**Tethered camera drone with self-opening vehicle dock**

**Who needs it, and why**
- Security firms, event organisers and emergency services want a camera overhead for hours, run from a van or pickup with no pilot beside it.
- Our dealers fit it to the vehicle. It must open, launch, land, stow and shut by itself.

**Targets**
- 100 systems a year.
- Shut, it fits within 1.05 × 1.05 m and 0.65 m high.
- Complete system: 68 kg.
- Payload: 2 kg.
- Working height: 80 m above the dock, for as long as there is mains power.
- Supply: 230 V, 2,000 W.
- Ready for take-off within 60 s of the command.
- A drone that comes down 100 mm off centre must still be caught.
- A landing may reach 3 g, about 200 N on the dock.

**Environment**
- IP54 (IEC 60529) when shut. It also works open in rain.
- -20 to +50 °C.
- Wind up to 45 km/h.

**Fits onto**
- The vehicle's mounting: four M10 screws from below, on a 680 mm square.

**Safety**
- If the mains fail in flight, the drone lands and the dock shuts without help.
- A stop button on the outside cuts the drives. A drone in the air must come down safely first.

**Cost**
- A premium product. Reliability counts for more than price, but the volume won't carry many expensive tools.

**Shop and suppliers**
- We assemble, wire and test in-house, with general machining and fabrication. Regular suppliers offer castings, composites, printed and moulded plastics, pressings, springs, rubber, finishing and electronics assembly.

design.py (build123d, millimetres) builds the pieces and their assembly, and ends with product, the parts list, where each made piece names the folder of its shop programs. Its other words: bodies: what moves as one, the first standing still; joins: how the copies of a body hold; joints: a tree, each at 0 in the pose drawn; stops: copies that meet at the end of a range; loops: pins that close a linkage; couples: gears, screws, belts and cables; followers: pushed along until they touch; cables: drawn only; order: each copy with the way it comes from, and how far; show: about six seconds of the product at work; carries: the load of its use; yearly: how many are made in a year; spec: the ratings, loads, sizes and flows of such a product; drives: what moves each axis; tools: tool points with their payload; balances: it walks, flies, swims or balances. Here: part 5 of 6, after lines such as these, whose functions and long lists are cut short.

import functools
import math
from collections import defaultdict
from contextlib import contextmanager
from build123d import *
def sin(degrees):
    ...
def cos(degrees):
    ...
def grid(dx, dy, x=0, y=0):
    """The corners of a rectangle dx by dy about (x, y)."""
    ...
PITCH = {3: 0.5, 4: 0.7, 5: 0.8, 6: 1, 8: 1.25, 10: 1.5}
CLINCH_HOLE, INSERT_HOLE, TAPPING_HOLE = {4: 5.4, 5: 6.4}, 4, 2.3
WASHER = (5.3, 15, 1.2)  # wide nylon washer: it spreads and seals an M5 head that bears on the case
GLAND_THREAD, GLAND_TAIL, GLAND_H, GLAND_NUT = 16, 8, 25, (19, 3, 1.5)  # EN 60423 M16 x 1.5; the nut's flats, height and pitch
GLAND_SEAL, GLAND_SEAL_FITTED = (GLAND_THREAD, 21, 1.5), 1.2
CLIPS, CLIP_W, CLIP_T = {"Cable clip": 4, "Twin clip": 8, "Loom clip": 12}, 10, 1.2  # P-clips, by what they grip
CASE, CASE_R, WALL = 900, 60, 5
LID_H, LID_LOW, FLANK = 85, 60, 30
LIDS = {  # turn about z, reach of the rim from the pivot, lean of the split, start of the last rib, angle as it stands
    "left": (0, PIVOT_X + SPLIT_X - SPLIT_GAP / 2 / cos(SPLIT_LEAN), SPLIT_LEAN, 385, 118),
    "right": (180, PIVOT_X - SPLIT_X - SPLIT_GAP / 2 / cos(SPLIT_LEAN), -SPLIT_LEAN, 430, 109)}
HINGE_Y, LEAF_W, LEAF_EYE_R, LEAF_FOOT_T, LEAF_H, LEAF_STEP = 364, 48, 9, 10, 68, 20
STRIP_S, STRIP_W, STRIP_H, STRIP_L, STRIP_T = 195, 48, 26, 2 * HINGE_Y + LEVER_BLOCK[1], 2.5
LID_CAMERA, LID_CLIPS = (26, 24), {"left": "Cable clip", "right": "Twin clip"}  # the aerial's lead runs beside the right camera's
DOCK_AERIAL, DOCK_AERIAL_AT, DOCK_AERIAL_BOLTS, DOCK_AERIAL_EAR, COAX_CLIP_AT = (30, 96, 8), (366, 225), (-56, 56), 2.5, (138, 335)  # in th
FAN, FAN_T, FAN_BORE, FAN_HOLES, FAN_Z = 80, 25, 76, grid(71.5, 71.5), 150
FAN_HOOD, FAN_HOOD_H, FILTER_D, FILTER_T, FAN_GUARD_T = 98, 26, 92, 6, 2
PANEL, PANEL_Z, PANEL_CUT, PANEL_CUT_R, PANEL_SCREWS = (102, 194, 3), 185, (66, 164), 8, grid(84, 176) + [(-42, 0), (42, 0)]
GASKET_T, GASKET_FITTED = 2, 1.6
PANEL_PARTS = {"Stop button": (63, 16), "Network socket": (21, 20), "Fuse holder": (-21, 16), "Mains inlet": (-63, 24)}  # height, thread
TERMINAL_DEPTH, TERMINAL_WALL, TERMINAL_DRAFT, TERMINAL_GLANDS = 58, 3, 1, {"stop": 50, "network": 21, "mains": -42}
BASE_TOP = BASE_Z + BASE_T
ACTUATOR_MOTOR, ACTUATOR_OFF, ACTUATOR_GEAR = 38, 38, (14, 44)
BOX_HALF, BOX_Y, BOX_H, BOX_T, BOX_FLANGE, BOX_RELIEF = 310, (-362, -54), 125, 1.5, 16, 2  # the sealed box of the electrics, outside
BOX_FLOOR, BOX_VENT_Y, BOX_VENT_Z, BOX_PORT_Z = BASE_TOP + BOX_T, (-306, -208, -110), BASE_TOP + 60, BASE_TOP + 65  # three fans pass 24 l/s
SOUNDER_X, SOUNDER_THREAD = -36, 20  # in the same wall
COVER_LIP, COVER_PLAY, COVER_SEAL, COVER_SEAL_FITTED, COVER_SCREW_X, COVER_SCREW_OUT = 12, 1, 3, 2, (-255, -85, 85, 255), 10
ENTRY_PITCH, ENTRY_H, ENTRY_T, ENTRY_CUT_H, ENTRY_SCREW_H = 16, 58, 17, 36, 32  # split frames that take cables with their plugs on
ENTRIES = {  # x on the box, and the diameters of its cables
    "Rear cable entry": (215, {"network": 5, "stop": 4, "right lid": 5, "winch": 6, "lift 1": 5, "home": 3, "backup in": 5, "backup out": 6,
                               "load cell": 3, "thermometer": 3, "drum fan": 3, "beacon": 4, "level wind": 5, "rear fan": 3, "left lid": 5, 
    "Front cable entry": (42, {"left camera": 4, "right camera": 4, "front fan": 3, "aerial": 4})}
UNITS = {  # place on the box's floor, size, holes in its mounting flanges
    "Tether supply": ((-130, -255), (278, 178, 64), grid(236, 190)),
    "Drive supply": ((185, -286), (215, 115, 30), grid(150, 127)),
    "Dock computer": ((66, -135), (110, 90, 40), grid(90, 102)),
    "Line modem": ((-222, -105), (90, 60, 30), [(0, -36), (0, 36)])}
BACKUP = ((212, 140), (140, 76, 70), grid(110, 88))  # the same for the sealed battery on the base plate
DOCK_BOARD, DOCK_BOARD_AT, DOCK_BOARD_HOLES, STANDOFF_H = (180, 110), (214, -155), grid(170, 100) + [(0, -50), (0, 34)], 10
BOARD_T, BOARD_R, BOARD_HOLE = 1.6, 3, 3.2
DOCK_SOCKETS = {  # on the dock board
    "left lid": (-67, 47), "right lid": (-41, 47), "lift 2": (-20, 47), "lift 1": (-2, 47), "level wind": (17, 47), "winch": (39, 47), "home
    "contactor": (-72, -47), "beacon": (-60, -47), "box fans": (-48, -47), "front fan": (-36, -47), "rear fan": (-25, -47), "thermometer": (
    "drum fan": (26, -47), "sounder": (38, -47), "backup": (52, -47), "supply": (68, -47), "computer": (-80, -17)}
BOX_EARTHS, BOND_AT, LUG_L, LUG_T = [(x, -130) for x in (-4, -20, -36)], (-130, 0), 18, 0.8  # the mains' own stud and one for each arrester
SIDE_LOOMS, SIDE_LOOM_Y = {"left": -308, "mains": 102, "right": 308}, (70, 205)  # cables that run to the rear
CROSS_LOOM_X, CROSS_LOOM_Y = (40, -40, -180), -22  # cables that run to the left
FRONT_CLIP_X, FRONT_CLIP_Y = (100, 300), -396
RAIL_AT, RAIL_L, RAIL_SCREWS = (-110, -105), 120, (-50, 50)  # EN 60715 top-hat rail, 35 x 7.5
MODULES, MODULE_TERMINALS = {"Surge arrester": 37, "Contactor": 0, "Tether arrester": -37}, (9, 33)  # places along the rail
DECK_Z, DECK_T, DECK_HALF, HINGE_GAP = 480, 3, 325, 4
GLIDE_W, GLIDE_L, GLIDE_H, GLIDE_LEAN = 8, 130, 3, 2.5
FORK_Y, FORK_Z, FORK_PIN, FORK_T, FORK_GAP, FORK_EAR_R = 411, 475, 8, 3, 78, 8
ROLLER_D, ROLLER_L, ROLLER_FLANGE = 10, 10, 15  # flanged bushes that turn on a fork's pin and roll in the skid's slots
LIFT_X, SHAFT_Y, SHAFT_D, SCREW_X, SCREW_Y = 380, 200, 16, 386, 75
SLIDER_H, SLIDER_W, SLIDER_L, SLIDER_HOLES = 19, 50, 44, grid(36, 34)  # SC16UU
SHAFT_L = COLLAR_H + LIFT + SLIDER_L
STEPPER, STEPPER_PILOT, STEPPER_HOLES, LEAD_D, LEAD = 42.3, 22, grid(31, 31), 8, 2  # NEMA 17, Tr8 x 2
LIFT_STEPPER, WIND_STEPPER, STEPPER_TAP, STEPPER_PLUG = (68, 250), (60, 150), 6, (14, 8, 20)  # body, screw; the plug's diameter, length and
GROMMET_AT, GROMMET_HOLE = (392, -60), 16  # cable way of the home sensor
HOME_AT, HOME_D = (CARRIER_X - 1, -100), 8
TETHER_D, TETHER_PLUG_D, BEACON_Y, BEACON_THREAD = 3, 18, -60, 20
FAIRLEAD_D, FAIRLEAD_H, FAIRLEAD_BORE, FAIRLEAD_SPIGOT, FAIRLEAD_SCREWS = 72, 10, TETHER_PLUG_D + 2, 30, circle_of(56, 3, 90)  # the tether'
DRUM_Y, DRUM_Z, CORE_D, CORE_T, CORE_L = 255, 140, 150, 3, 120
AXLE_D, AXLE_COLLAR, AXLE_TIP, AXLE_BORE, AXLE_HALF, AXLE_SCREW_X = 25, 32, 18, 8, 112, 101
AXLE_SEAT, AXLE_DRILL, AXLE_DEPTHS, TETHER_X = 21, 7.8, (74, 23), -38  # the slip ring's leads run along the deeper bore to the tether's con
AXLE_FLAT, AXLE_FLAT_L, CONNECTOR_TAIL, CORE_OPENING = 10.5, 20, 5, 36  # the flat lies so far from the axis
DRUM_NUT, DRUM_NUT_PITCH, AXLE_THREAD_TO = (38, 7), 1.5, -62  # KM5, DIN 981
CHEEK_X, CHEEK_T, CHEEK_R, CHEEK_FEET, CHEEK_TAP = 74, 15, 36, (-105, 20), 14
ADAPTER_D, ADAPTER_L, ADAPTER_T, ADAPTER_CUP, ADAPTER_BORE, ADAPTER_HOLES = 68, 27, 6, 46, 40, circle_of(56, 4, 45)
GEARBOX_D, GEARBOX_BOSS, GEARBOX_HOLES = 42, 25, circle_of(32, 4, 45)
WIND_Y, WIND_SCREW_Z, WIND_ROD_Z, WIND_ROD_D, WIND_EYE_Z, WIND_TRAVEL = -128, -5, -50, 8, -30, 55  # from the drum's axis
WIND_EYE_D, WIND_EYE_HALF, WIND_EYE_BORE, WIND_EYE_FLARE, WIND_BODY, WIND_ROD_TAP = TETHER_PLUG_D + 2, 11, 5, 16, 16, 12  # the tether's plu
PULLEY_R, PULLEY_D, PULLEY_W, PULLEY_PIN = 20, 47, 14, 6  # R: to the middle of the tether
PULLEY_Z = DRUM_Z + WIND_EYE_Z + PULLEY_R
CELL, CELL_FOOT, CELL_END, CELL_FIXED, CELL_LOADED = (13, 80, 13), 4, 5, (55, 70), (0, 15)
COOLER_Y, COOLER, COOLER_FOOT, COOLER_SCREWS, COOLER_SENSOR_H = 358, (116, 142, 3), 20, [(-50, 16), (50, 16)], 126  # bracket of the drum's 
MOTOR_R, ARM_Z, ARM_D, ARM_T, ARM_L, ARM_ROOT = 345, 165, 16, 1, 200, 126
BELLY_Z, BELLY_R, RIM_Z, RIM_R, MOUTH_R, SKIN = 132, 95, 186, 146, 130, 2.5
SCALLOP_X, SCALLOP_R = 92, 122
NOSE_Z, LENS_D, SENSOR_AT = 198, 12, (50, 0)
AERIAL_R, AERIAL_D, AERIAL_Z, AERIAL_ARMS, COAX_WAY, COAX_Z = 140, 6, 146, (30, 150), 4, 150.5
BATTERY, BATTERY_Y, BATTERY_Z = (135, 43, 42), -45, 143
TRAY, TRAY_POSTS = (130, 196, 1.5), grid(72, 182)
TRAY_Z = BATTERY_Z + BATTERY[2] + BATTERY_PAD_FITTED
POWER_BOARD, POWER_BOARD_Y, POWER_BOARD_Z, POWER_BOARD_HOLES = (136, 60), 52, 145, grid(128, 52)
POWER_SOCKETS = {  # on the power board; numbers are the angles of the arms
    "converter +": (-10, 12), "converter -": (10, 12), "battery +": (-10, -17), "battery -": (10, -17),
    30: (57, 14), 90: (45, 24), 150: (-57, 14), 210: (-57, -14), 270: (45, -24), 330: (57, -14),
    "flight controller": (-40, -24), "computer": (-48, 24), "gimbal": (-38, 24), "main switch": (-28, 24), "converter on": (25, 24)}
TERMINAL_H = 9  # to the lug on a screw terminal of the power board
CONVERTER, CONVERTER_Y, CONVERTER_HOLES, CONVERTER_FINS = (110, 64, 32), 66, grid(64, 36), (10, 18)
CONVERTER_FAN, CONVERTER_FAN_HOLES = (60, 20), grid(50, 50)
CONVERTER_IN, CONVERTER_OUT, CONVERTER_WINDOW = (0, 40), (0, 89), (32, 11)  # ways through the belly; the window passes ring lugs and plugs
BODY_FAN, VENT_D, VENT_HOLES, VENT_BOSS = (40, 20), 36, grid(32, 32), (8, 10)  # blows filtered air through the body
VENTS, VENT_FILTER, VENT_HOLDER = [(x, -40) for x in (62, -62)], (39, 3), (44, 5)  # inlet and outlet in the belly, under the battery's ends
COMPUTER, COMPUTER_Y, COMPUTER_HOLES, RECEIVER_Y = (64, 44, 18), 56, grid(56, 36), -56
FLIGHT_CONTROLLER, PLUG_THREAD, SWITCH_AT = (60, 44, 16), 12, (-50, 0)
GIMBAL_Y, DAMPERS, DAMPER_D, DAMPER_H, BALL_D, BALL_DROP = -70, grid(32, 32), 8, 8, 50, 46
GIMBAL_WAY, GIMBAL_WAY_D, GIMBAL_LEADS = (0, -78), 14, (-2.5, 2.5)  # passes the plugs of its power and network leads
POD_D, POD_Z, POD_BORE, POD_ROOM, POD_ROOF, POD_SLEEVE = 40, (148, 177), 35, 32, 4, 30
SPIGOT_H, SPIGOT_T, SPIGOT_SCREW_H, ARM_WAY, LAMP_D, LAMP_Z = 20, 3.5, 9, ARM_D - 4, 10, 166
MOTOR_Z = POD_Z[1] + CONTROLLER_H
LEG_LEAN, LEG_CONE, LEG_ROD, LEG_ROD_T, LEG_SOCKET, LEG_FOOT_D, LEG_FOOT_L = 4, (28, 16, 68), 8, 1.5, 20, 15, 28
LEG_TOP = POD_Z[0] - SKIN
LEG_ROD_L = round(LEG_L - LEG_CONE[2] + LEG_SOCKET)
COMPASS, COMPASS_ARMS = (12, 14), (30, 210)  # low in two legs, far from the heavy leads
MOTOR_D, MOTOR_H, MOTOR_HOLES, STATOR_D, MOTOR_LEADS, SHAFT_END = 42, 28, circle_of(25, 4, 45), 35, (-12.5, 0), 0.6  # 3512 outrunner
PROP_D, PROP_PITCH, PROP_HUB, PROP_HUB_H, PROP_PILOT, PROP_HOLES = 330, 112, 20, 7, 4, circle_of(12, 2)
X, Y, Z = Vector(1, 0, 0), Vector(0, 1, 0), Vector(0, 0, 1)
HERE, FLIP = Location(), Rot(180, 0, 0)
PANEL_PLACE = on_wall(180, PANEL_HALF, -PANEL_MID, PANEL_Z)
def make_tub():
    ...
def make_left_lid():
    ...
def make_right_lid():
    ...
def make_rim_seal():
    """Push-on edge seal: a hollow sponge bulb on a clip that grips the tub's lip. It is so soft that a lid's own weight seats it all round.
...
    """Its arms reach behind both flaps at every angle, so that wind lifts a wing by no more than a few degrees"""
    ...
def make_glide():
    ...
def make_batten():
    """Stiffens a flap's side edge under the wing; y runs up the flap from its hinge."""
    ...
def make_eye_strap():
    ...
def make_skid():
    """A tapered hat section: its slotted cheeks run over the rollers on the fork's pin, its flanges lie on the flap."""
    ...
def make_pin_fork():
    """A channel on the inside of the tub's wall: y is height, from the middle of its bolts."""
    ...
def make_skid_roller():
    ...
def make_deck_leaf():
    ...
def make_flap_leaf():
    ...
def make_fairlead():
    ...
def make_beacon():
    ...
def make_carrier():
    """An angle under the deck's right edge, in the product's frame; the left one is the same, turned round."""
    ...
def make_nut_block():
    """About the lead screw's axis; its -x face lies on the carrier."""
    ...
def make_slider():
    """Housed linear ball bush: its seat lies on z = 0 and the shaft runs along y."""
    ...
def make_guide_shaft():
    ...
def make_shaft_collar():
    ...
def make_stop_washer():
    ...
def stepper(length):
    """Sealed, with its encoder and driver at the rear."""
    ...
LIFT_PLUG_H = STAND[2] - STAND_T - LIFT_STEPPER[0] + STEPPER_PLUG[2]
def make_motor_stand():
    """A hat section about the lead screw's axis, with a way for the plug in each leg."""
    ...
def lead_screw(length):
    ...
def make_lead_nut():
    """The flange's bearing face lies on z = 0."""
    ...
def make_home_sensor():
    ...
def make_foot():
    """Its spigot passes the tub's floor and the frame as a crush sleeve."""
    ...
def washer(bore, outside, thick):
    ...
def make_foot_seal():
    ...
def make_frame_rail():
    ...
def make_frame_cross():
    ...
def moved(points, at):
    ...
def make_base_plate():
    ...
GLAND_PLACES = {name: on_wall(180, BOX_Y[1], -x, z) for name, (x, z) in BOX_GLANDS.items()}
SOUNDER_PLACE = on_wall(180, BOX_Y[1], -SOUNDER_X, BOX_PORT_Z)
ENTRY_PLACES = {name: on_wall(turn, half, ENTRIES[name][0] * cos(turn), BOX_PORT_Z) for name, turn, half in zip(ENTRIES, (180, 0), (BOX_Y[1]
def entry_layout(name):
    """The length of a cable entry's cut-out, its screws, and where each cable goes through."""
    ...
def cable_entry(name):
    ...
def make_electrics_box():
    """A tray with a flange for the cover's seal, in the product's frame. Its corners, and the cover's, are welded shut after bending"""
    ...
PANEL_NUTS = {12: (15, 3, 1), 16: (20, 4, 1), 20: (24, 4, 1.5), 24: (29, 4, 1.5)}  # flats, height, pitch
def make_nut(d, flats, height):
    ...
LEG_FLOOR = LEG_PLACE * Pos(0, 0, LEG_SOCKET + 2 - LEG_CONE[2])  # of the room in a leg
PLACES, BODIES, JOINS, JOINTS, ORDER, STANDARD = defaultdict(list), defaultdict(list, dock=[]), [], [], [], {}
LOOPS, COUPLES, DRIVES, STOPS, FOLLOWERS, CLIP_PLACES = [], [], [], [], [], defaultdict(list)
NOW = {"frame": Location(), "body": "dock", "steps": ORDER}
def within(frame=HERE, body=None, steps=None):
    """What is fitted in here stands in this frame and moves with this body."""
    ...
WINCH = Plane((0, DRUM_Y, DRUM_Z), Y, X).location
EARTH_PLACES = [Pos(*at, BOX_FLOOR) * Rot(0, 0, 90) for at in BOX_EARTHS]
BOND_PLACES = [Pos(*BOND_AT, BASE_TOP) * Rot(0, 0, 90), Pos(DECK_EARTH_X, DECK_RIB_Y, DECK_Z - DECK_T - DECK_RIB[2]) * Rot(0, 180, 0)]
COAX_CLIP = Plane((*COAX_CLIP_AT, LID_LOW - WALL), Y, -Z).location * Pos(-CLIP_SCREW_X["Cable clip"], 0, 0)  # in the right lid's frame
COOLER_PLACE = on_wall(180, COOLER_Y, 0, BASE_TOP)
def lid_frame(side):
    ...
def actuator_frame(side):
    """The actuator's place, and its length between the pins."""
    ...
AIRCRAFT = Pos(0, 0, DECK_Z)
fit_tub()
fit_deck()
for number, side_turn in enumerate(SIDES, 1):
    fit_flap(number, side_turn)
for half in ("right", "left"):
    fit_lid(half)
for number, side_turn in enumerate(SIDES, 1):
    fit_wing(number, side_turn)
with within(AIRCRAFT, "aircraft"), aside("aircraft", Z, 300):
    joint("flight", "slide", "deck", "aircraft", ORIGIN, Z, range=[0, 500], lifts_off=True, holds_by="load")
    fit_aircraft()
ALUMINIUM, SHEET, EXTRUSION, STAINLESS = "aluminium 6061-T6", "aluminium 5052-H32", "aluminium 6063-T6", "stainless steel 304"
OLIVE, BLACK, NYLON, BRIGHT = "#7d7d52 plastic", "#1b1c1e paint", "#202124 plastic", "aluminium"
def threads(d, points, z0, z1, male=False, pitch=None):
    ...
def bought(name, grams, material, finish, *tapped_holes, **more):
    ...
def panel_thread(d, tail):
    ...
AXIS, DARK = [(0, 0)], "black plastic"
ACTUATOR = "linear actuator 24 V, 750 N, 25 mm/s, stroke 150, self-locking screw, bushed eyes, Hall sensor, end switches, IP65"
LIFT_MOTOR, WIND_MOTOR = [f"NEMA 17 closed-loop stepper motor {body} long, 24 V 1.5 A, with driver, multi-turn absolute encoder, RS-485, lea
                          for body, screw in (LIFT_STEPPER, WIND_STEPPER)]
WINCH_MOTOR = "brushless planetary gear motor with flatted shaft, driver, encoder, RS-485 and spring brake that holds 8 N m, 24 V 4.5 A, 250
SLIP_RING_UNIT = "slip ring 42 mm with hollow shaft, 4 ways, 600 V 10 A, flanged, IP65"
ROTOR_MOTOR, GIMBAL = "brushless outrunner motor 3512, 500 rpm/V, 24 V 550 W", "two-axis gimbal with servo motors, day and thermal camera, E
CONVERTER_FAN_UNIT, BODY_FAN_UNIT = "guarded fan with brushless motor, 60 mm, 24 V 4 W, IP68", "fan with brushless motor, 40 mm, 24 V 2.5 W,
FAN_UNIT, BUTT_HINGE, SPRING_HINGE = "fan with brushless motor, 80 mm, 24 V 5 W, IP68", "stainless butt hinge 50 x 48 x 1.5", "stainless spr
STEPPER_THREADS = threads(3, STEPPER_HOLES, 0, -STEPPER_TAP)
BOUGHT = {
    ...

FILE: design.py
    "Skid roller": bought(f"flanged plain bush {FORK_PIN} x {ROLLER_D} x {ROLLER_L}, flange {ROLLER_FLANGE}, plastic", 0.5, "acetal (POM)", DARK),
    "Lid camera": bought("sealed network inspection camera with lamps, power over Ethernet, 3 W", 70, "aluminium", BRIGHT,
                         [{"male": False, "d": 4, "pitch": PITCH[4], "from": [0, way * CAMERA_HALF, 0], "to": [0, way * (CAMERA_HALF - 8), 0]} for way in (1, -1)]),
    "Handle": bought("sprung chest handle 100 x 70 with rubber grip, 106 clear, 60 kg", 260, "steel", "blackened steel"),
    "Drain valve": bought("push-in duckbill drain valve for a hole of 8", 0.5, "rubber EPDM", "black rubber"),
    "Fan guard": bought("finger guard, 80 mm", 5, "PA6", DARK),
    "Fan filter": bought(f"filter pad {FILTER_D} x {FILTER_T}", 2, "foam", "dark grey plastic"),
    "Filter holder": bought("filter holder with grille for an 80 mm fan", 28, "PA6", DARK),
    "Fan": bought(FAN_UNIT, 44, "PBT-GF30", DARK), "Fan rotor": bought(FAN_UNIT, 30, "PBT-GF30", DARK),
    "Stop button": bought("emergency stop button 16 mm, latching, 2 NC, 24 V 3 A, IP65", 25, "PA6", "#c0281e plastic", panel_thread(16, 30)),
    "Mains inlet": bought("sealed mains inlet 250 V 25 A, 3 poles, M24", 35, "PA6", DARK, panel_thread(24, 22)),
    "Fuse holder": bought("sealed fuse holder M16 with fuse 6.3 x 32, 250 V 25 A slow", 18, "PA6", DARK, panel_thread(16, 34)),
    "Network socket": bought("sealed RJ45 socket, M20", 20, "PA6", DARK, panel_thread(20, 22)),
    "Cable gland": {"bought": f"GLAND M{GLAND_THREAD}"},
    "Gland nut": bought("gland lock nut M16 x 1.5", 2.7, "brass", "nickel", threads(GLAND_THREAD, AXIS, 0, GLAND_NUT[1], pitch=GLAND_NUT[2])),
    **{name: bought(f"split cable entry frame with gasket and {len(ways)} sealing inserts, IP54", 30 + 8 * len(ways), "PA6", DARK) for name, (_, ways) in ENTRIES.items()},
    "Gland seal": bought("rubber sealing washer for a gland M16, {} x {} x {}".format(*GLAND_SEAL), 0.3, "rubber EPDM", "black rubber"),
    "Sounder": bought("warning sounder 24 V 0.5 W, 95 dB, M20, with gasket, IP67", 15, "PA6", DARK, panel_thread(SOUNDER_THREAD, 20)),
    "Cover seal": bought(f"self-adhesive foam tape {BOX_FLANGE - 2} x {COVER_SEAL}, cut to length", 12, "foam", "black rubber"),
    "Eye strap": bought("stainless eye strap 38 x 10, holes 28 apart", 6, STAINLESS, "stainless steel"),
    "Deck leaf": bought(BUTT_HINGE, 19, STAINLESS, "stainless steel"), "Flap leaf": bought(BUTT_HINGE, 15, STAINLESS, "stainless steel"),
    "Spring hinge base": bought(SPRING_HINGE, 20, STAINLESS, "blackened steel"), "Spring hinge leaf": bought(SPRING_HINGE, 15, STAINLESS, "blackened steel"),
    "Glide": bought(f"self-adhesive nylon wear strip {GLIDE_W} x {GLIDE_H}, cut to {GLIDE_L}", 3.5, "PA6", DARK),
    "Beacon": bought("infrared landing beacon 24 V 3 W, M20, IP67", 40, "PC", DARK, panel_thread(BEACON_THREAD, 20)),
    "Slider": bought("housed linear ball bush 16, block 50 x 44 x 38.5, 774 N", 200, "aluminium", BRIGHT, threads(5, SLIDER_HOLES, 0, 12)),
    "Guide shaft": bought(f"hardened and ground linear shaft 16 h6 x {SHAFT_L}, ends tapped M6", 425, "hardened shaft steel", "chrome", threads(6, AXIS, 0, 15), threads(6, AXIS, SHAFT_L, SHAFT_L - 15)),
    "Lift motor": bought(LIFT_MOTOR, 480, "steel", "blackened steel", STEPPER_THREADS), "Lift screw": bought(LIFT_MOTOR, 83, STAINLESS, "stainless steel"),
    "Lift nut": bought(LIFT_MOTOR, 14, "brass", "brass"),
    "Wind motor": bought(WIND_MOTOR, 400, "steel", "blackened steel", STEPPER_THREADS), "Wind screw": bought(WIND_MOTOR, 50, STAINLESS, "stainless steel"),
    "Wind nut": bought(WIND_MOTOR, 14, "brass", "brass"),
    "Home sensor": bought("inductive sensor M8 x 1, 24 V, 4 mm on any metal, IP68", 15, "brass", "nickel", threads(HOME_D, AXIS, -30, 6, True, 1)),
    "Top-hat rail": bought(f"top-hat rail EN 60715 35 x 7.5 x {RAIL_L}", 45, "steel", "zinc steel"),
    "Grommet": bought("push-in rubber grommet for a hole of 16", 1, "rubber", "black rubber"),
    "Earth lug": bought("crimp lug for M4, 2.5 mm2", 1, "copper", "tin"),
    **{name: bought(f"nylon P-clip {d} mm, 10 wide, M4, black", round(0.35 + d / 20, 2), "PA6", DARK, flexible=True) for name, d in CLIPS.items()},
    "Sealing washer M5": bought("plastic washer M5, {} x {} x {}, wide, nylon".format(*WASHER), 0.25, "PA6", DARK),
    "Surge arrester": bought("surge arrester with through terminals and an earth terminal, 230 V 25 A", 130, "PA6", "light grey plastic"),
    "Tether arrester": bought("gas-tube surge arrester with through terminals, an earth terminal and a static bleed of 10 megohms from each pole, 400 V DC 10 A", 110, "PA6", "light grey plastic"),
    "Contactor": bought("installation contactor 25 A, 4 poles, coil 24 V", 220, "PA6", "light grey plastic"),
    "Tether supply": bought("enclosed power supply 230 V to 400 V DC, 1800 W, 95 % efficient, with wide-range input from 90 V, fan, current limit, insulation monitor and mounting flanges", 3600, "aluminium", BRIGHT),
    "Drive supply": bought("enclosed power supply 24 V 350 W, 14.6 A, 215 x 115 x 30, with wide-range input and mounting flanges", 800, "aluminium", BRIGHT),
    "Backup battery": bought("uninterruptible supply 24 V 15 A: lithium iron phosphate battery 25.6 V 3 Ah with charger, protection board, fuse, thermistor and RS-485, mounting flanges, IP67",
                             1000, "aluminium", BLACK),
    "Dock aerial": bought("flat dipole aerial 2.4 GHz with 2 m of coaxial lead and SMA plug, IP67", 35, "ABS", DARK),
    "Dock computer": bought("fanless computer with router, radio with an SMA socket and a network switch with power over Ethernet, 24 V 30 W, with mounting flanges", 450, "aluminium", BLACK),
    "Line modem": bought("power-line modem with coupler and choke for a 400 V DC 5 A line, power over Ethernet, with mounting flanges", 200, "aluminium", BLACK),
    "Standoff": bought("brass board spacer M3 x 10 with stud", 2, "brass", "brass", threads(3, AXIS, 0, -6, True), threads(3, AXIS, STANDOFF_H, STANDOFF_H - 7)),
    "Actuator": bought(ACTUATOR, 780, "aluminium", "dark grey paint"), "Actuator rod": bought(ACTUATOR, 320, "steel", "chrome"),
    "Drum key": bought("parallel key DIN6885 A 8 x 7 x 20", 8, "steel C45", "steel"),
    "Drum nut": bought("slotted lock nut KM5, M25 x 1.5, with locking patch", 28, "steel C45", "steel", threads(AXLE_D, AXIS, 0, DRUM_NUT[1], pitch=DRUM_NUT_PITCH)),
    "Tether": bought(f"tether cable 3 mm, 100 m, 2 cores of 0.5 mm2 for 400 V 5 A, fluoropolymer insulation for 150 C, aramid member, plugs of {TETHER_PLUG_D} at both ends", 1300, "PTFE", "#d8c020 plastic"),
    "Drum connector": bought("tether connector M12 with strain grip and flying leads, 600 V 5 A, short thread", 15, "aluminium", BRIGHT, panel_thread(PLUG_THREAD, CONNECTOR_TAIL)),
    "Drum thermometer": bought("infrared temperature sensor M12, 24 V, 0 to 5 V out, IP65", 12, "aluminium", BLACK, panel_thread(LENS_D, 16)),
    "Bearing inner ring": {"bought": "BEARING 6004"}, "Bearing outer ring": {"bought": "BEARING 6004"},
    "Winch motor": bought(WINCH_MOTOR, 1100, "steel", "zinc steel", threads(4, GEARBOX_HOLES, 0, -8)), "Winch motor shaft": bought(WINCH_MOTOR, 15, "steel", "steel"),
    "Slip ring": bought(SLIP_RING_UNIT, 150, "aluminium", BLACK, threads(4, GEARBOX_HOLES, 0, -8)), "Slip ring shaft": bought(SLIP_RING_UNIT, 9, "steel", "steel"),
    "Wind eye": bought(f"slotted ceramic wire guide {WIND_EYE_BORE} x {WIND_EYE_D} x {2 * WIND_EYE_HALF} with flange, bell-mouthed at both ends", 21, "ceramic", "white"),
    "Load cell": bought("beam load cell 80 x 13 x 13, 20 kg, 5 V, potted, IP67", 30, "aluminium", BRIGHT, threads(5, [(0, y) for y in CELL_FIXED], 0, CELL_FOOT + CELL[2]),
                        threads(4, [(0, y) for y in CELL_LOADED], CELL_FOOT + CELL[2], CELL_FOOT)),
    "Swivel inner ring": {"bought": "BEARING 624"}, "Swivel outer ring": {"bought": "BEARING 624"},
    "Spacer ring": bought("spacer ring 4.2 x 6.5 x 2, stainless", 0.3, STAINLESS, "stainless steel"),
    "Canopy seal": bought("self-adhesive foam tape, 2 thick, cut to length", 1, "foam", "black rubber"),
    "Battery pad": bought("self-adhesive foam pad 66 x 36 x 3", 1, "foam", "black rubber"),
    "Arm": bought(f"roll-wrapped carbon tube {ARM_D} x {ARM_D - 2 * ARM_T}, cut to {ARM_L} and drilled", 14.5, "carbon laminate", NYLON),
    "Leg rod": bought(f"roll-wrapped carbon tube {LEG_ROD} x {LEG_ROD - 2 * LEG_ROD_T:g}, cut to {LEG_ROD_L}", 4.3, "carbon laminate", NYLON),
    "Leg foot": bought("push-on polyethylene glide ferrule for 8 mm", 2.7, "HDPE", DARK),
    "Belly grommet": bought("split push-in rubber grommet for a hole of 14 and two cables of 3", 1, "rubber EPDM", "black rubber"),
    "Main switch": bought("latching push-button switch M12, 36 V 2 A, IP67", 8, "aluminium", BLACK, panel_thread(PLUG_THREAD, 18)),
    "Shaft magnet": bought("encoder magnet 4 x 2, magnetised across", 0.2, "steel", "nickel"),
    **{f"{colour} lamp": bought(f"navigation lamp 10 mm, {colour.lower()} LED, 24 V 1 W", 2, "PC", tint)
       for colour, tint in (("Red", "#ff2018 plastic"), ("Green", "#20ff50 plastic"), ("White", "#9a9c9e plastic"))},
    "Speed controller": bought("round speed controller 44 mm, 24 V 40 A, potted and finned, with CAN, a 5 V and CAN outlet, absolute encoder for rotor parking and plugged leads, IP67", 26, "aluminium", BLACK),
    "Motor base": bought(ROTOR_MOTOR, 25, "aluminium", BLACK, threads(3, MOTOR_HOLES, 0, 5)), "Motor stator": bought(ROTOR_MOTOR, 85, "copper", "copper"),
    "Motor bell": bought(ROTOR_MOTOR, 60, "aluminium", BLACK, threads(3, PROP_HOLES, MOTOR_H, MOTOR_H - 6)),
    "Left-turning propeller": bought("carbon propeller 13 x 4.4, anticlockwise", 15, "carbon laminate", "#303234 plastic"),
    "Right-turning propeller": bought("carbon propeller 13 x 4.4, clockwise", 15, "carbon laminate", "#303234 plastic"),
    "Battery": bought("hard-case lithium-polymer battery 22.2 V 4000 mAh 45 C with protection board, charge limiter, fuse, thermistor and 10 AWG leads with ring lugs", 560, "ABS", "#2a3f8f plastic"),
    "Converter": bought("tether converter 400 V to 24 V, 1500 W, set to give no more than 1390 W, finned, with line modem, two fan outputs and an isolated output-on contact, IP65", 450, "aluminium", BLACK,
                        threads(3, CONVERTER_HOLES, 0, 6), threads(4, CONVERTER_FAN_HOLES, CONVERTER[2], CONVERTER[2] - 12)),
    "Converter fan": bought(CONVERTER_FAN_UNIT, 30, "PBT-GF30", DARK), "Converter fan rotor": bought(CONVERTER_FAN_UNIT, 15, "PBT-GF30", DARK),
    "Body fan": bought(BODY_FAN_UNIT, 28, "PBT-GF30", DARK), "Body fan rotor": bought(BODY_FAN_UNIT, 12, "PBT-GF30", DARK),
    "Vent filter": bought("filter pad {} x {}".format(*VENT_FILTER), 0.2, "foam", "dark grey plastic"),
    "Vent holder": bought("filter holder with grille for a 40 mm fan", 5, "PA6", DARK),
    "Flight controller": bought("flight controller with barometer, CAN for outside compasses and two supply inputs, 5 V 3 W", 40, "ABS", "#d86a1c plastic"),
    "Compass": bought("potted three-axis compass {} x {} with CAN and a plugged lead, 5 V 0.1 W, IP67".format(*COMPASS), 2.5, "ABS", DARK),
    "Companion computer": bought("companion computer with radio and two Ethernet ports, 24 V 10 W", 80, "aluminium", BLACK, threads(3, COMPUTER_HOLES, 0, 6)),
    "Satellite receiver": bought("satellite receiver with aerial, 5 V 1 W", 32, "ABS", DARK),
    "Aerial": bought("whip aerial 2.4 GHz with coaxial lead and MMCX plug", 5, "TPU", DARK),
    "Pilot camera": bought("pilot camera M12, 5 V 1 W", 8, "aluminium", BLACK, panel_thread(LENS_D, 16)),
    "Landing camera": bought("infrared landing camera with rangefinder, M12, 5 V 1 W", 8, "aluminium", BLACK, panel_thread(LENS_D, 16)),
    "Tether plug": bought("tether connector M12 with strain grip, 600 V 5 A", 18, "aluminium", BRIGHT, panel_thread(PLUG_THREAD, 11)),
    "Damper": bought("rubber mount 8 x 8, M3 male and female", 2, "rubber", "black rubber", threads(3, AXIS, -DAMPER_H, -DAMPER_H - 3, True), threads(3, AXIS, 0, -4.5)),
    "Gimbal base": bought(GIMBAL, 45, "aluminium", BLACK, threads(3, DAMPERS, 0, -4)), "Gimbal yoke": bought(GIMBAL, 55, "aluminium", BLACK), "Camera ball": bought(GIMBAL, 110, "aluminium", BLACK),
    **{f"Panel nut M{d}": bought(f"panel nut M{d} x {pitch}", round((0.866 * flats ** 2 - math.pi * d ** 2 / 4) * height * 0.008, 1), "brass", "nickel",
                                 threads(d, AXIS, 0, height, pitch=pitch)) for d, (flats, height, pitch) in PANEL_NUTS.items()},
    "Set screw M5x5": {"bought": "ISO4026 M5x5"}, "Thin nut M8": {"bought": "ISO4035 M8x1"}, **{f"Clinch nut M{d}": {"bought": f"CLINCH M{d}"} for d in CLINCH_HOLE},
    "Insert M3x6": {"bought": "INSERT M3x6"}}

# Rails and what they feed:
#   230 V 9 A, or down to 90 V at 22 A, on cores of 2.5 mm2: inlet and fuse in the terminal box, sheathed cable to the electrics box, surge arrester, then the 24 V supply, and through the contactor the tether supply.
#     Earth goes to its own lug in the box, from each arrester to a lug beside it, and from the base plate to the deck. The residual-current breaker is in the plug of the supply cord
#   400 V 4.5 A: tether supply, line modem, tether arrester, slip ring, drum connector, tether, plug, converter. The converter is set to give no more than 1390 W, so that the tether supply gives no more than 1650 W; hover takes 1330 W.
#     The data go over the same two cores: dock computer, Ethernet, line modem, tether, the converter's modem, Ethernet, companion computer.
#     The radio is the fallback, between the aerial in the right lid and the two on the aircraft.
#   24 V 14.6 A in the dock: drive supply, backup battery, dock board. Without mains the battery's 77 Wh wind the tether in, light the beacon, lower the deck and shut the lids, which takes 20 Wh.
#     Each lead from the board has a fuse of its own, or a bridge that limits its current. The board feeds the computer, which feeds and reads the line modem and both lid cameras over Ethernet.
#     The stop button breaks the coils of the contactor and of the board's two relays. Behind the first: a DRV8871 for each lid actuator (3 A peak, Hall sensor) and both lift steppers (1.5 A);
#     the lift stops if their encoders differ by 1 mm. Behind the second: the winch (6 A peak, but held to 4.5 A while the aircraft flies on mains), its brake, which holds without power, and the level wind (1.5 A). While the aircraft is in the air
#     the controller lets this relay hold itself, so that the tether is taken in until it has landed. Winch, steppers (each with its own driver and encoder) and backup battery share one RS-485 line.
#     Before the relays: six fans, beacon, the sounder that warns while the deck or a lid moves, home sensor, drum thermometer, and 5 V 1 A for the controller and the HX711.
#     The aircraft is called down at 120 C on the drum, or 70 C at the board's thermistor in the box's outlet air.
#   24 V 58 A in the aircraft, 132 A peak with the battery as buffer: each has two 10 AWG leads to M5 terminals on the power board. An ideal diode of four MOSFETs in the converter's return
#     keeps the battery from feeding a dead or shorted converter. Four more switch both sources, so that the main switch isolates the battery. They conduct
#     while the main switch is on and either the converter is on or the flight controller, being airborne, holds them: the stop button cuts the rotors of an aircraft
#     on the deck at once, and one in the air lands on its battery first. Six speed controllers (9 A in hover, 22 A peak), each with its lamp, report their rotor's
#     angle over CAN; two of them feed a compass in the leg below. Computer (with both pilot cameras) and gimbal take 24 V; two regulators of 5 V 2 A each feed
#     the flight controller, its receiver and the landing camera. The converter feeds its own fan and the body's.
CABLES = []
LOOM_SLOTS = grid(4.8, 4.8, 0, BASE_TOP + CLIP_T + CLIPS["Loom clip"] / 2)


def cable(d, colour, *points):
    """A cable through points of the present frame and body; a point made by held() belongs to another."""
    points = [p if isinstance(p[0], str) else held(NOW["body"], NOW["frame"], *p) for p in points]
    legs = [(b[1] - a[1]).normalized() for a, b in zip(points, points[1:])]
    ways = [(a + b).normalized() for a, b in zip(legs[:1] + legs, legs + legs[-1:])]
    CABLES.append({"d": d, "finish": f"{colour} rubber", "through": [[body, [round(v, 2) for v in at], [round(v, 3) for v in way]] for (body, at), way in zip(points, ways)]})


def held(body, frame, *point):
    return body, (frame * Pos(*point)).position


def inside_box(x, y, z):
    return x, y, BOX_FLOOR + z


def on_unit(name, x, y):
    """Down into the top of a unit in the box, from its middle."""
    at, size, _ = UNITS[name]
    return [inside_box(at[0] + x, at[1] + y, size[2] + z) for z in (16, 0)]


def from_board(socket):
    """Up from a socket of the dock board."""
    (x, y), top = moved([DOCK_SOCKETS[socket]], DOCK_BOARD_AT)[0], STANDOFF_H + BOARD_T
    return [inside_box(x, y, top + z) for z in (0, 24)]


def entry(way):
    """Out of the box through a cable entry."""
    name = next(name for name, (_, ways) in ENTRIES.items() if way in ways)
    return [held("dock", ENTRY_PLACES[name], *entry_layout(name)[2][way], z) for z in (-12, -BOX_T, ENTRY_T, ENTRY_T + 6)]


def out_of_box(socket):
    return [*from_board(socket), *entry(socket)]


def gland(place):
    """Through a gland, from its nut's side."""
    return [held("dock", place, 0, 0, z) for z in (-GLAND_TAIL - 6, -GLAND_TAIL, GLAND_H, GLAND_H + 5)]


def panel_gland(name):
    return gland(PANEL_PLACE * Pos(0, TERMINAL_GLANDS[name], -WALL - GASKET_FITTED - TERMINAL_DEPTH) * FLIP)

def from_panel(name, tail, x=0):
    return [held("dock", PANEL_PLACE, x, PANEL_PARTS[name][0], GASKET_FITTED + PANEL[2] - z) for z in (tail, tail + 9)]


def terminal(module, side, pole):
    """Down into a terminal of a module on the rail; pole 0 is an arrester's earth."""
    return [inside_box(RAIL_AT[0] + MODULES[module] + MODULE_TERMINALS[0] * pole, RAIL_AT[1] + MODULE_TERMINALS[1] * side, z) for z in (66, 44)]


def rearward(loom, slot, clips=None):
    """Through the clips of a loom, in one of its four slots."""
    dx, z = LOOM_SLOTS[slot]
    return [(SIDE_LOOMS[loom] + dx, y + dy, z) for y in SIDE_LOOM_Y[:clips] for dy in (-14, 0, 14)]


def beside_mains(dx, rise):
    """Through the clips that hold the mains cable and the drum cooler's two."""
    return [(SIDE_LOOMS["mains"] + dx, y + dy, BASE_TOP + CLIP_T + rise) for y in SIDE_LOOM_Y for dy in (-14, 0, 14)]


def leftward(slot, clips=None):
    dy, z = LOOM_SLOTS[slot]
    return [(150, 2 + 2 * slot, 108), (100, -14 + dy, z + 4), *[(x + dx, CROSS_LOOM_Y + dy, z) for x in CROSS_LOOM_X[:clips] for dx in (14, 0, -14)]]


def into_lid(side, dy):
    """Through the clips along the front of the base plate and behind a front hinge, with a slack loop at its pivot."""
    way, rise, lid = -cos(LIDS[side][0]), CLIP_T + CLIPS[LID_CLIPS[side]] / 2, functools.partial(held, f"{side} lid", lid_frame(side))
    floor = [(20 + 48 * way, -398, 84), *[(way * (x + dx), FRONT_CLIP_Y, BASE_TOP + rise) for x in FRONT_CLIP_X for dx in (-14, 0, 14)],
             *[(way * x, y, z) for x, y, z in ((360, -392, 85), (398, -372, 115), (412, -HINGE_Y, 200), (413, -HINGE_Y, 360))]]
    on_tub, on_lid = [[held(body, place, 0, y * up, rise) for y in (-9, 0, 9)] for body, place, up in zip(("dock", f"{side} lid"), CLIP_PLACES[side], (-1, 1))]
    points = [*[held("dock", HERE, *at) for at in floor], *on_tub, *[held("dock", HERE, way * x, -HINGE_Y, z) for x, z in ((413, 450), (415, 495))],
              lid(55, HINGE_Y * way, 0), *on_lid, lid(58, HINGE_Y * way, 73), lid(95, HINGE_Y * way, 54)]
    return [(body, at + Y * dy) for body, at in points]


def into_lug(place, body="dock"):
    return [held(body, place, LUG_L + x, 0, 2.3 + x / 8) for x in (16, 0)]


def lay_power_cables():
    start, split_at = panel_gland("mains")[0], inside_box(20, -90, 92)
    cable(3, "brown", *from_panel("Mains inlet", 22, 6), (148, 381, 132), (149, 376, 152), *from_panel("Fuse holder", 34, 4)[::-1])
    for colour, name, tail, x in (("brown", "Fuse holder", 34, -4), ("blue", "Mains inlet", 22, -6), ("green", "Mains inlet", 22, 0)):
        cable(3, colour, *from_panel(name, tail, x), start)
    cable(8, "black", *panel_gland("mains"), (142, 298, 126), (112, 272, 92), *beside_mains(0, 8)[::-1], (102, 28, 102), (102, 10, 142), *gland(GLAND_PLACES["mains"])[::-1], (74, -90, 168), split_at)
    arrester, contactor, guard = [RAIL_AT[0] + x for x in MODULES.values()]
    for colour, pole in (("brown", -1), ("blue", 1)):
        x = MODULE_TERMINALS[0] * pole
        cable(3, colour, split_at, (arrester + x + 16, -74, 163 + 2 * pole), *terminal("Surge arrester", 1, pole))
        cable(3, colour, *terminal("Surge arrester", -1, pole)[::-1], ((arrester + contactor) / 2 + x, -141 + 3 * pole, 158), *terminal("Contactor", -1, pole))
        cable(3, colour, *terminal("Surge arrester", -1, pole)[::-1], (arrester + x + 16, -156, 164 + 2 * pole), (70, -232 + 4 * pole, 146), *on_unit("Drive supply", -92, 40 + 4 * pole))
        cable(3, colour, *terminal("Contactor", 1, pole)[::-1], (contactor + x, -90, 166), (contactor + x, -166, 172), *on_unit("Tether supply", 20 + x, 70))
    cable(3, "green", split_at, (0, -74, 140), (-4, -72, 98), *into_lug(EARTH_PLACES[0]))
    cable(3, "green", *terminal("Surge arrester", -1, 0)[::-1], (-60, -132, 152), (-32, -100, 135), (-20, -76, 100), *into_lug(EARTH_PLACES[1]))
    cable(3, "green", *terminal("Tether arrester", -1, 0)[::-1], (guard + 6, -126, 162), (-90, -116, 160), (-56, -104, 156), (-40, -78, 104), *into_lug(EARTH_PLACES[2]))
    cable(3, "green", *into_lug(BOND_PLACES[0])[::-1], (-145, 52, 120), (-170, 80, 215), *into_lug(BOND_PLACES[1], "deck"))  # this and the beacon's lead are coiled
    cable(5, "orange", *on_unit("Tether supply", -112, 70)[::-1], (-242, -162, 172), (-242, -130, 156), *on_unit("Line modem", -20, -10))
    sheath = inside_box(-225, -104, 72)
    for colour, pole in (("red", -1), ("black", 1)):
        cable(2.5, colour, *on_unit("Line modem", 30, -18 - 4 * pole)[::-1], (-182, -138 - 4 * pole, 150), (guard - 14 + 6 * pole, -140 - 4 * pole, 158 + 2 * pole), *terminal("Tether arrester", -1, pole))
        cable(2.5, colour, *terminal("Tether arrester", 1, pole)[::-1], (guard - 12 + 6 * pole, -80 + 2 * pole, 162 + 2 * pole), (-195, -100, 160), sheath)
    cable(5, "orange", sheath, (-244, -94, 142), *gland(GLAND_PLACES["tether"]), (-264, -2, 128), (-298, 26, 100), *rearward("left", 1, 1), (-295, 150, 95), (-225, 235, 132), (-190, DRUM_Y, DRUM_Z), (-168, DRUM_Y, DRUM_Z))
    with within(WINCH, "drum"):  # the slip ring's leads are crimped to the connector's in the bore; the last five turns stay on the drum and take the pull
        for colour, x in (("red", 1), ("black", -1)):
            cable(1.5, colour, (x, 0, -CHEEK_X - CHEEK_T - ADAPTER_L - 12), (x, 0, -90), (x, 0, TETHER_X - 7), (x, 1.6, TETHER_X - 1.6), (x, AXLE_FLAT - CONNECTOR_TAIL, TETHER_X))
        cable(TETHER_D, "yellow", (0, AXLE_FLAT + 30, TETHER_X), (0, 56, TETHER_X), (6, 71, TETHER_X), (20, 76, TETHER_X))
    (x, y), (_, width, height), _ = BACKUP
    into_backup = [[(x + dx, y - width / 2 - dy, BASE_TOP + height - 20) for dy in (20, 0)] for dx in (25, -5)]
    cable(5, "red", *on_unit("Drive supply", 90, 44)[::-1], (270, -215, 160), (232, -130, 172), *entry("backup in"), (230, 30, 145), *into_backup[0])
    fork = inside_box(256, -170, 66)
    cable(6, "red", *into_backup[1][::-1], (214, 30, 130), *entry("backup out")[::-1], (232, -115, 140), fork)
    for d, colour, socket in ((5, "red", "supply"), (3, "grey", "backup")):
        cable(d, colour, fork, *from_board(socket)[::-1])


def lay_dock_cables():
    cable(4, "grey", *from_board("computer"), (126, -164, 142), *on_unit("Dock computer", 45, -20))
    cable(5, "blue", *on_unit("Dock computer", 45, 10)[::-1], (135, -118, 158), (240, -92, 156), *entry("network"), (285, 5, 128), (303, 32, 88), *rearward("right", 0), (296, 262, 90), (235, 296, 150), (172, 300, 200),
          *panel_gland("network")[::-1], *from_panel("Network socket", 22)[::-1])
    cable(5, "blue", *on_unit("Dock computer", -45, -20)[::-1], (0, -158, 160), (-40, -160, 180), (-170, -152, 180), (-212, -130, 156), *on_unit("Line modem", 5, -15))
    cable(4, "grey", *from_board("stop"), (240, -165, 138), (258, -100, 134), *entry("stop"), (285, 5, 116), *rearward("right", 1), (298, 262, 98), (240, 292, 170), (174, 302, 230), *panel_gland("stop")[::-1], *from_panel("Stop button", 30)[::-1])
    for colour, y in (("red", -3), ("black", 3)):  # the contactor's coil
        x = RAIL_AT[0] + MODULES["Contactor"]
        cable(2, colour, *from_board("contactor"), (110, -190 + y, 150), (x + 25, RAIL_AT[1] + y, 176), *[inside_box(x, RAIL_AT[1] + y, z) for z in (84, 70)])
    x, y, top = BOX_T + FAN_T / 2 - BOX_HALF, BOX_VENT_Y[1], BOX_VENT_Z + FAN / 2
    cable(3, "black", *from_board("box fans"), (130, -215, 156), (-235, y, 180), (x + 14, y, top + 14), (x + 2, y, top + 8), (x, y, top))
    for near, far in zip(BOX_VENT_Y, BOX_VENT_Y[1:]):  # the middle fan's lead is looped on to the others
        cable(3, "black", (x, near + FAN / 2, top - 13), (x, far - FAN / 2, top - 13))
    cable(3, "black", *from_board("front fan"), (120, -250, 140), (55, -320, 146), *entry("front fan"), (70, -402, 140), (100, -405, 132), (115, -405, 132))
    cable(3, "black", *from_board("rear fan"), (184, -160, 146), *entry("rear fan"), *leftward(2), (-275, 2, 82), *rearward("left", 2), (-285, 300, 84), (-120, 350, 100), (-92, 392, 128), (-102, 404, 132), (-115, 405, 132))
    cable(6, "black", *out_of_box("winch"), (275, 12, 108), (304, 38, 82), *rearward("right", 2, 1), (322, 170, 110), (326, 230, 136), (310, DRUM_Y - 2, DRUM_Z), (287, DRUM_Y, DRUM_Z))
    cable(5, "black", *out_of_box("level wind"), *leftward(3, 2), (-95, 20, 84), (-122, 85, 80), (-129, 116, 84), (-129, 127, 98), (-129, 127, 105.85))
    cable(3, "grey", *out_of_box("load cell"), (195, 15, 115), (100, 40, 104), (40, 58, 86), (CELL[0] / 2, 62, 85))
    cable(3, "grey", *from_board("thermometer"), (208, -160, 132), *entry("thermometer"), (190, 12, 108), (126, 28, 84), *beside_mains(1.6, 2), (104, 300, 80), (101, 345, 92), (78, 388, 130), (45, 400, 195), (12, 395, 201),
          *[held("dock", COOLER_PLACE, 0, COOLER_SENSOR_H, z) for z in (26, 16)])
    cable(3, "black", *from_board("drum fan"), (226, -160, 126), *entry("drum fan"), (184, 10, 102), (120, 26, 82), *beside_mains(-1.6, 2), (100, 300, 80), (96, 345, 92), (76, 374, 130), (60, 374, 152), (FAN / 2, 374, 155))
    cable(3, "black", *from_board("sounder"), (190, -180, 170), (20, -150, 190), *[held("dock", SOUNDER_PLACE, 0, y, -z) for y, z in ((14, 56), (0, 32), (0, 20))])
    x, y = GROMMET_AT
    cable(3, "grey", *out_of_box("home"), (262, -5, 100), (315, -27, 80), (345, -38, 78), (364, -46, 79.5), (380, y + 5, 88), (x - 1, y, 82), (x, y, 66), (x - 4, y - 8, 40), (374, -84, 27), (361, -98, 31), (*HOME_AT, BASE_TOP - 30))
    for k, way, over in ((1, 1, [(268, 0, 112), (325, -10, 79)]), (2, -1, [*leftward(1), (-260, 0, 80), (-325, 10, 78)])):
        plug = [(SCREW_X, SCREW_Y - STEPPER / 2 - STEPPER_PLUG[1] - y, BASE_TOP + LIFT_PLUG_H) for y in (18, 0)]
        cable(5, "black", *out_of_box(f"lift {k}"), *over, *[(way * x, way * y, z) for x, y, z in ((348, -12, 78), (366, -11, 78.5), (383, 4, 88), *plug)])
    for side, way, over in (("left", -1, [*leftward(0), (-280, -2, 80), *rearward("left", 0)]), ("right", 1, [(280, 12, 122), *rearward("right", 3)])):
        motor = [held(f"{side} actuator", actuator_frame(side)[0], x, 0, z) for x, z in ((-ACTUATOR_OFF - 22, 140), (-ACTUATOR_OFF, 125), (-ACTUATOR_OFF, 102))]
        cable(5, "black", *out_of_box(f"{side} lid"), *over, (way * 300, 300, 96), (way * 265, 345, 170), (way * 255, 370, 270), *motor)
        y, lid = HINGE_Y * way, functools.partial(held, f"{side} lid", lid_frame(side))
        cable(4, "black", *on_unit("Dock computer", 6 * way - 28, -36)[::-1], (38 + 6 * way, -200, 150), *entry(f"{side} camera"), (34 + 14 * way, -400, 112), *into_lid(side, 2 * (way > 0)),
              lid(130, 0.8 * y, 46), lid(175, 0.1 * y, 36), lid(190, 0, 30), lid(STRIP_S + (STRIP_W - LID_CAMERA[0]) / 2, 0, 30))
    (s, y), lid = DOCK_AERIAL_AT, functools.partial(held, "right lid", lid_frame("right"))
    cable(4, "black", *on_unit("Dock computer", -4, -36)[::-1], (60, -200, 146), *entry("aerial"), (58, -404, 114), *into_lid("right", -2), lid(116, 336, 50),
          *[held("right lid", lid_frame("right") * COAX_CLIP, 0, along, CLIP_T + 2) for along in (-9, 0, 9)], lid(190, 312, 48), lid(290, y + 22, 48),
          *[lid(s - DOCK_AERIAL[0] / 2 - back, y, LID_LOW - WALL - DOCK_AERIAL[2] / 2) for back in (16, 0)])
    cable(4, "black", *from_board("beacon"), (170, -160, 150), *entry("beacon"), (170, -5, 170), (70, -15, 215), *[held("deck", HERE, 0, BEACON_Y, DECK_Z - z) for z in (40, 20)])
    eye = held("level wind", WINCH, WIND_Y, WIND_EYE_Z, 0)
    cable(TETHER_D, "yellow", (0, DRUM_Y - 40, DRUM_Z - 80), (0, DRUM_Y - 95, eye[1].Z - 4), held("level wind", WINCH, WIND_Y + 14, WIND_EYE_Z, 0), held("level wind", WINCH, WIND_Y - 14, WIND_EYE_Z, 0),
          *[held("swivel", HERE, 0, PULLEY_R * (1 - sin(a)), PULLEY_Z - PULLEY_R * cos(a)) for a in (-10, 0, 45, 90, 100)], *[held("deck", HERE, 0, 0, DECK_Z + z) for z in (-20, FAIRLEAD_H)],
          *[held("aircraft", AIRCRAFT, 0, 0, BELLY_Z - z) for z in (45, 30)])


def from_power(socket, *rises):
    (x, y), top = moved([POWER_SOCKETS[socket]], (0, POWER_BOARD_Y))[0], POWER_BOARD_Z + BOARD_T
    return [(x, y, top + rise) for rise in rises or (0, 16)]


def lay_aircraft_cables():
    roof, wide, side, out = TRAY_Z + TRAY[2], FLIGHT_CONTROLLER[0] / 2, COMPUTER[0] / 2, CONVERTER_OUT[1]
    cable(2.5, "orange", (0, 0, BELLY_Z + 11), (0, 2.5, 150), (0, 8, 152.5), (0, 14, 150), (0, 21, 143), (0, CONVERTER_IN[1] - 6, 140), (*CONVERTER_IN, BELLY_Z))
    for colour, pole in (("red", "+"), ("black", "-")):
        (x, y, z), (_, near, _) = [from_power(f"{feed} {pole}", TERMINAL_H)[0] for feed in ("converter", "battery")]
        cable(5.5, colour, (x, out, BELLY_Z), (x, out, z - 16), (x, out - 5, z - 4), (x, out - 16, z + 1), (x, y, z))
        cable(5.5, colour, (x, BATTERY_Y + BATTERY[1] / 2, 168), (x, -8, 167), (x, near - 18, z + 2), (x, near, z))
    cable(2.5, "grey", (2.5, out, BELLY_Z), (3, out, 160), (10, 84, 174), (22, 78, 172), *from_power("converter on")[::-1])
    cable(2, "black", *[(x, CONVERTER_Y, BELLY_Z - z) for x, z in ((CONVERTER_FAN[0] / 2, 42), (50, 40), (62, 30), (64, 14), (CONVERTER[0] / 2, 7))])
    for colour, drop in (("red", 4), ("black", 6)):
        cable(1.5, colour, *[(x, y, BELLY_Z - drop) for x, y in ((CONVERTER[0] / 2, 50), (63, 48), (69, 36), (70, 0), (70, VENTS[0][1] + BODY_FAN[0] / 2))])
    cable(3, "blue", (-2.5, out, BELLY_Z), (-2, out, roof - 4), (-2, out - 2, roof + 5), (-2, COMPUTER_Y + COMPUTER[1] / 2, roof + 9))
    cable(2.5, "grey", (*SWITCH_AT, BELLY_Z + 18), (-49, 4, 166), (-36, 40, 174), (-29, 70, 172), *from_power("main switch")[::-1])
    detours = {30: [(70, 62, 172)], 90: [(36, 80, 176), (4, 100, 169)], 150: [(-70, 62, 172)], 210: [(-70, 18, 173), (-79, -35, 166)],
               270: [(60, 8, 176), (77, -45, 174), (63, -77, 171), (30, -80, 167), (7, -90, 165)], 330: [(66, 24, 174), (79, -35, 165)]}
    for angle, detour in detours.items():
        arm, pilot = AIRCRAFT * Rot(0, 0, angle), POD_Z[1] - 2
        cable(5, "black", *from_power(angle), *detour, *[held("aircraft", arm, r, 0, z) for r, z in ((110, ARM_Z), (ARM_ROOT, ARM_Z), (MOTOR_R - 25, ARM_Z), (MOTOR_R - 8, ARM_Z - 1), (MOTOR_R + 2, pilot))])
        with within(Rot(0, 0, angle) * Pos(MOTOR_R, 0, 0)):
            cable(3, "black", (*MOTOR_LEADS, MOTOR_Z), (*MOTOR_LEADS, MOTOR_Z + 6))
            for colour, y in (("red", 3), ("black", -3)):
                cable(1.5, colour, (5, y, pilot), (7, y, LAMP_Z + 2), (POD_D / 2 - 5, y / 2, LAMP_Z))
            if angle in COMPASS_ARMS:
                cable(2.5, "grey", (-1, 5.5, pilot), (-1, 5.5, ARM_Z), (-1, 1, LEG_TOP - 5), *[tuple((LEG_FLOOR * Pos(0, 0, COMPASS[1] + z)).position) for z in (10, 0)])
    cable(4, "grey", *from_power("flight controller"), (-45, 20, 177), (-47, 12, roof + 1), (-41, 8, roof + 10), (-wide, 8, roof + 12))
    cable(3, "red", *from_power("computer"), (-48, 58, 174), (-49, 40, 182), (-47, 36, roof + 3), (-41, 41, roof + 9), (-side, 46, roof + 9))
    for colour, way, x, far in (("black", -1, GIMBAL_LEADS[0], [(-60, 20, 178), (-42, 62, 175), *from_power("gimbal")[::-1]]), ("blue", 1, GIMBAL_LEADS[1], [(56, 2, 180), (46, 22, roof), (43, 34, roof + 7), (side, 40, roof + 6)])):
        y = GIMBAL_WAY[1]
        cable(3, colour, *[(x, y, BELLY_Z + z) for z in (-DAMPER_H, 4, 8)], *[(way * x, y, z) for x, y, z in ((12, y + 1, 151), (45, -75, 156), (68, -70, 162), (76, -52, 170), (75, -20, 178))], *far)
    cable(2.5, "grey", (0, FLIGHT_CONTROLLER[1] / 2, roof + 5), (0, COMPUTER_Y - COMPUTER[1] / 2, roof + 5))
    cable(2.5, "grey", (0, -FLIGHT_CONTROLLER[1] / 2, roof + 5), (0, RECEIVER_Y + 24, roof + 5))
    for way, angle in zip((1, -1), AERIAL_ARMS):
        cable(2.5, "grey", *[(way * x, y, z) for x, y, z in ((SCALLOP_X - 14, 0, NOSE_Z), (66, 4, NOSE_Z), (48, 56, roof + 6), (side, 66, roof + 5))])
        cable(1.8, "brown", *[(r * cos(angle), r * sin(angle), COAX_Z) for r in (AERIAL_R - AERIAL_D / 2, 124, 114)],
              *[(way * x, y, z) for x, y, z in ((82, 48, 168), (58, 34, 181), (51, 36, roof + 2), (44, 48, roof + 9), (side, 54, roof + 9))])
    cable(2.5, "grey", (*SENSOR_AT, BELLY_Z + 16), (48, 0, 170), (46, 0, roof + 2), (40, 0, roof + 10), (wide, 0, roof + 10))


lay_power_cables()
lay_dock_cables()
with within(AIRCRAFT, "aircraft"):
    lay_aircraft_cables()


def copies(name, piece):
    return [place * piece for place in PLACES[name]]


if __name__ == "__main__":
    assembly = Compound(children=[
        *copies("Tub", make_tub()),  # Tub
        *copies("Left lid", make_left_lid()),  # Left lid
        *copies("Right lid", make_right_lid()),  # Right lid
        *copies("Rim seal", make_rim_seal()),  # Rim seal
        *copies("Split seal", make_split_seal()),  # Split seal
        *copies("Hinge leaf", make_hinge_leaf()),  # Hinge leaf
        *copies("Hinge bush", make_hinge_bush()),  # Hinge bush
        *copies("Hinge pin", make_hinge_pin()),  # Hinge pin
        *copies("Backing plate", make_backing_plate()),  # Backing plate
        *copies("Lever block", make_lever_block()),  # Lever block
        *copies("Lid strip", make_lid_strip()),  # Lid strip
        *copies("Camera bracket", make_camera_bracket()),  # Camera bracket
        *copies("Lid camera", make_lid_camera()),  # Lid camera
        *copies("Dock aerial", make_dock_aerial()),  # Dock aerial
        *copies("Lid lever", make_lid_lever()),  # Lid lever
        *copies("Wear plate", make_wear_plate()),  # Wear plate
        *copies("Lid guide", make_lid_guide()),  # Lid guide
        *copies("Handle", make_handle()),  # Handle
        *copies("Handle plate", make_handle_plate()),  # Handle plate
        *copies("Drain valve", make_drain_valve()),  # Drain valve
        *copies("Fan guard", make_fan_guard()),  # Fan guard
        *copies("Fan hood", make_fan_hood()),  # Fan hood
        *copies("Fan filter", make_fan_filter()),  # Fan filter
        *copies("Filter holder", make_filter_holder()),  # Filter holder
        *copies("Fan", fan_frame(FAN, FAN_T, FAN_HOLES)),  # Fan
        *copies("Fan rotor", fan_rotor(FAN, FAN_T)),  # Fan rotor
        *copies("Rear panel", make_rear_panel()),  # Rear panel
        *copies("Panel gasket", make_panel_gasket()),  # Panel gasket
        *copies("Terminal box", make_terminal_box()),  # Terminal box
        *copies("Cable gland", make_gland()),  # Cable gland
        *copies("Gland seal", washer(*GLAND_SEAL)),  # Gland seal
        *copies("Gland nut", make_nut(GLAND_THREAD, *GLAND_NUT[:2])),  # Gland nut
        *copies("Stop button", make_stop_button()),  # Stop button
        *copies("Mains inlet", make_mains_inlet()),  # Mains inlet
        *copies("Fuse holder", make_fuse_holder()),  # Fuse holder
        *copies("Network socket", make_network_socket()),  # Network socket
        *copies("Deck", make_deck()),  # Deck
        *copies("Deck rib", make_deck_rib()),  # Deck rib
        *copies("Flap", make_flap()),  # Flap
        *copies("Flap heel", make_flap_heel()),  # Flap heel
        *copies("Wing", make_wing()),  # Wing
        *copies("Wing keeper", make_wing_keeper()),  # Wing keeper
        *copies("Glide", make_glide()),  # Glide
        *copies("Spring hinge base", make_deck_leaf()),  # Spring hinge base
        *copies("Spring hinge leaf", make_flap_leaf()),  # Spring hinge leaf
        *copies("Batten", make_batten()),  # Batten
        *copies("Eye strap", make_eye_strap()),  # Eye strap
        *copies("Skid", make_skid()),  # Skid
        *copies("Pin fork", make_pin_fork()),  # Pin fork
        *copies("Fork pin", make_fork_pin()),  # Fork pin
        *copies("Skid roller", make_skid_roller()),  # Skid roller
        *copies("Deck leaf", make_deck_leaf()),  # Deck leaf
        *copies("Flap leaf", make_flap_leaf()),  # Flap leaf
        *copies("Fairlead", make_fairlead()),  # Fairlead
        *copies("Beacon", make_beacon()),  # Beacon
        *copies("Carrier", make_carrier()),  # Carrier
        *copies("Nut block", make_nut_block()),  # Nut block
        *copies("Slider", make_slider()),  # Slider
        *copies("Guide shaft", make_guide_shaft()),  # Guide shaft
        *copies("Shaft collar", make_shaft_collar()),  # Shaft collar
        *copies("Stop washer", make_stop_washer()),  # Stop washer
        *copies("Motor stand", make_motor_stand()),  # Motor stand
        *copies("Lift motor", stepper(LIFT_STEPPER[0])),  # Lift motor
        *copies("Lift screw", lead_screw(LIFT_STEPPER[1])),  # Lift screw
        *copies("Lift nut", make_lead_nut()),  # Lift nut
        *copies("Home sensor", make_home_sensor()),  # Home sensor
        *copies("Foot", make_foot()),  # Foot
        *copies("Foot seal", make_foot_seal()),  # Foot seal
        *copies("Frame rail", make_frame_rail()),  # Frame rail
        *copies("Frame cross", make_frame_cross()),  # Frame cross
        *copies("Base plate", make_base_plate()),  # Base plate
        *copies("Electrics box", make_electrics_box()),  # Electrics box
        *copies("Rear cable entry", cable_entry("Rear cable entry")),  # Rear cable entry
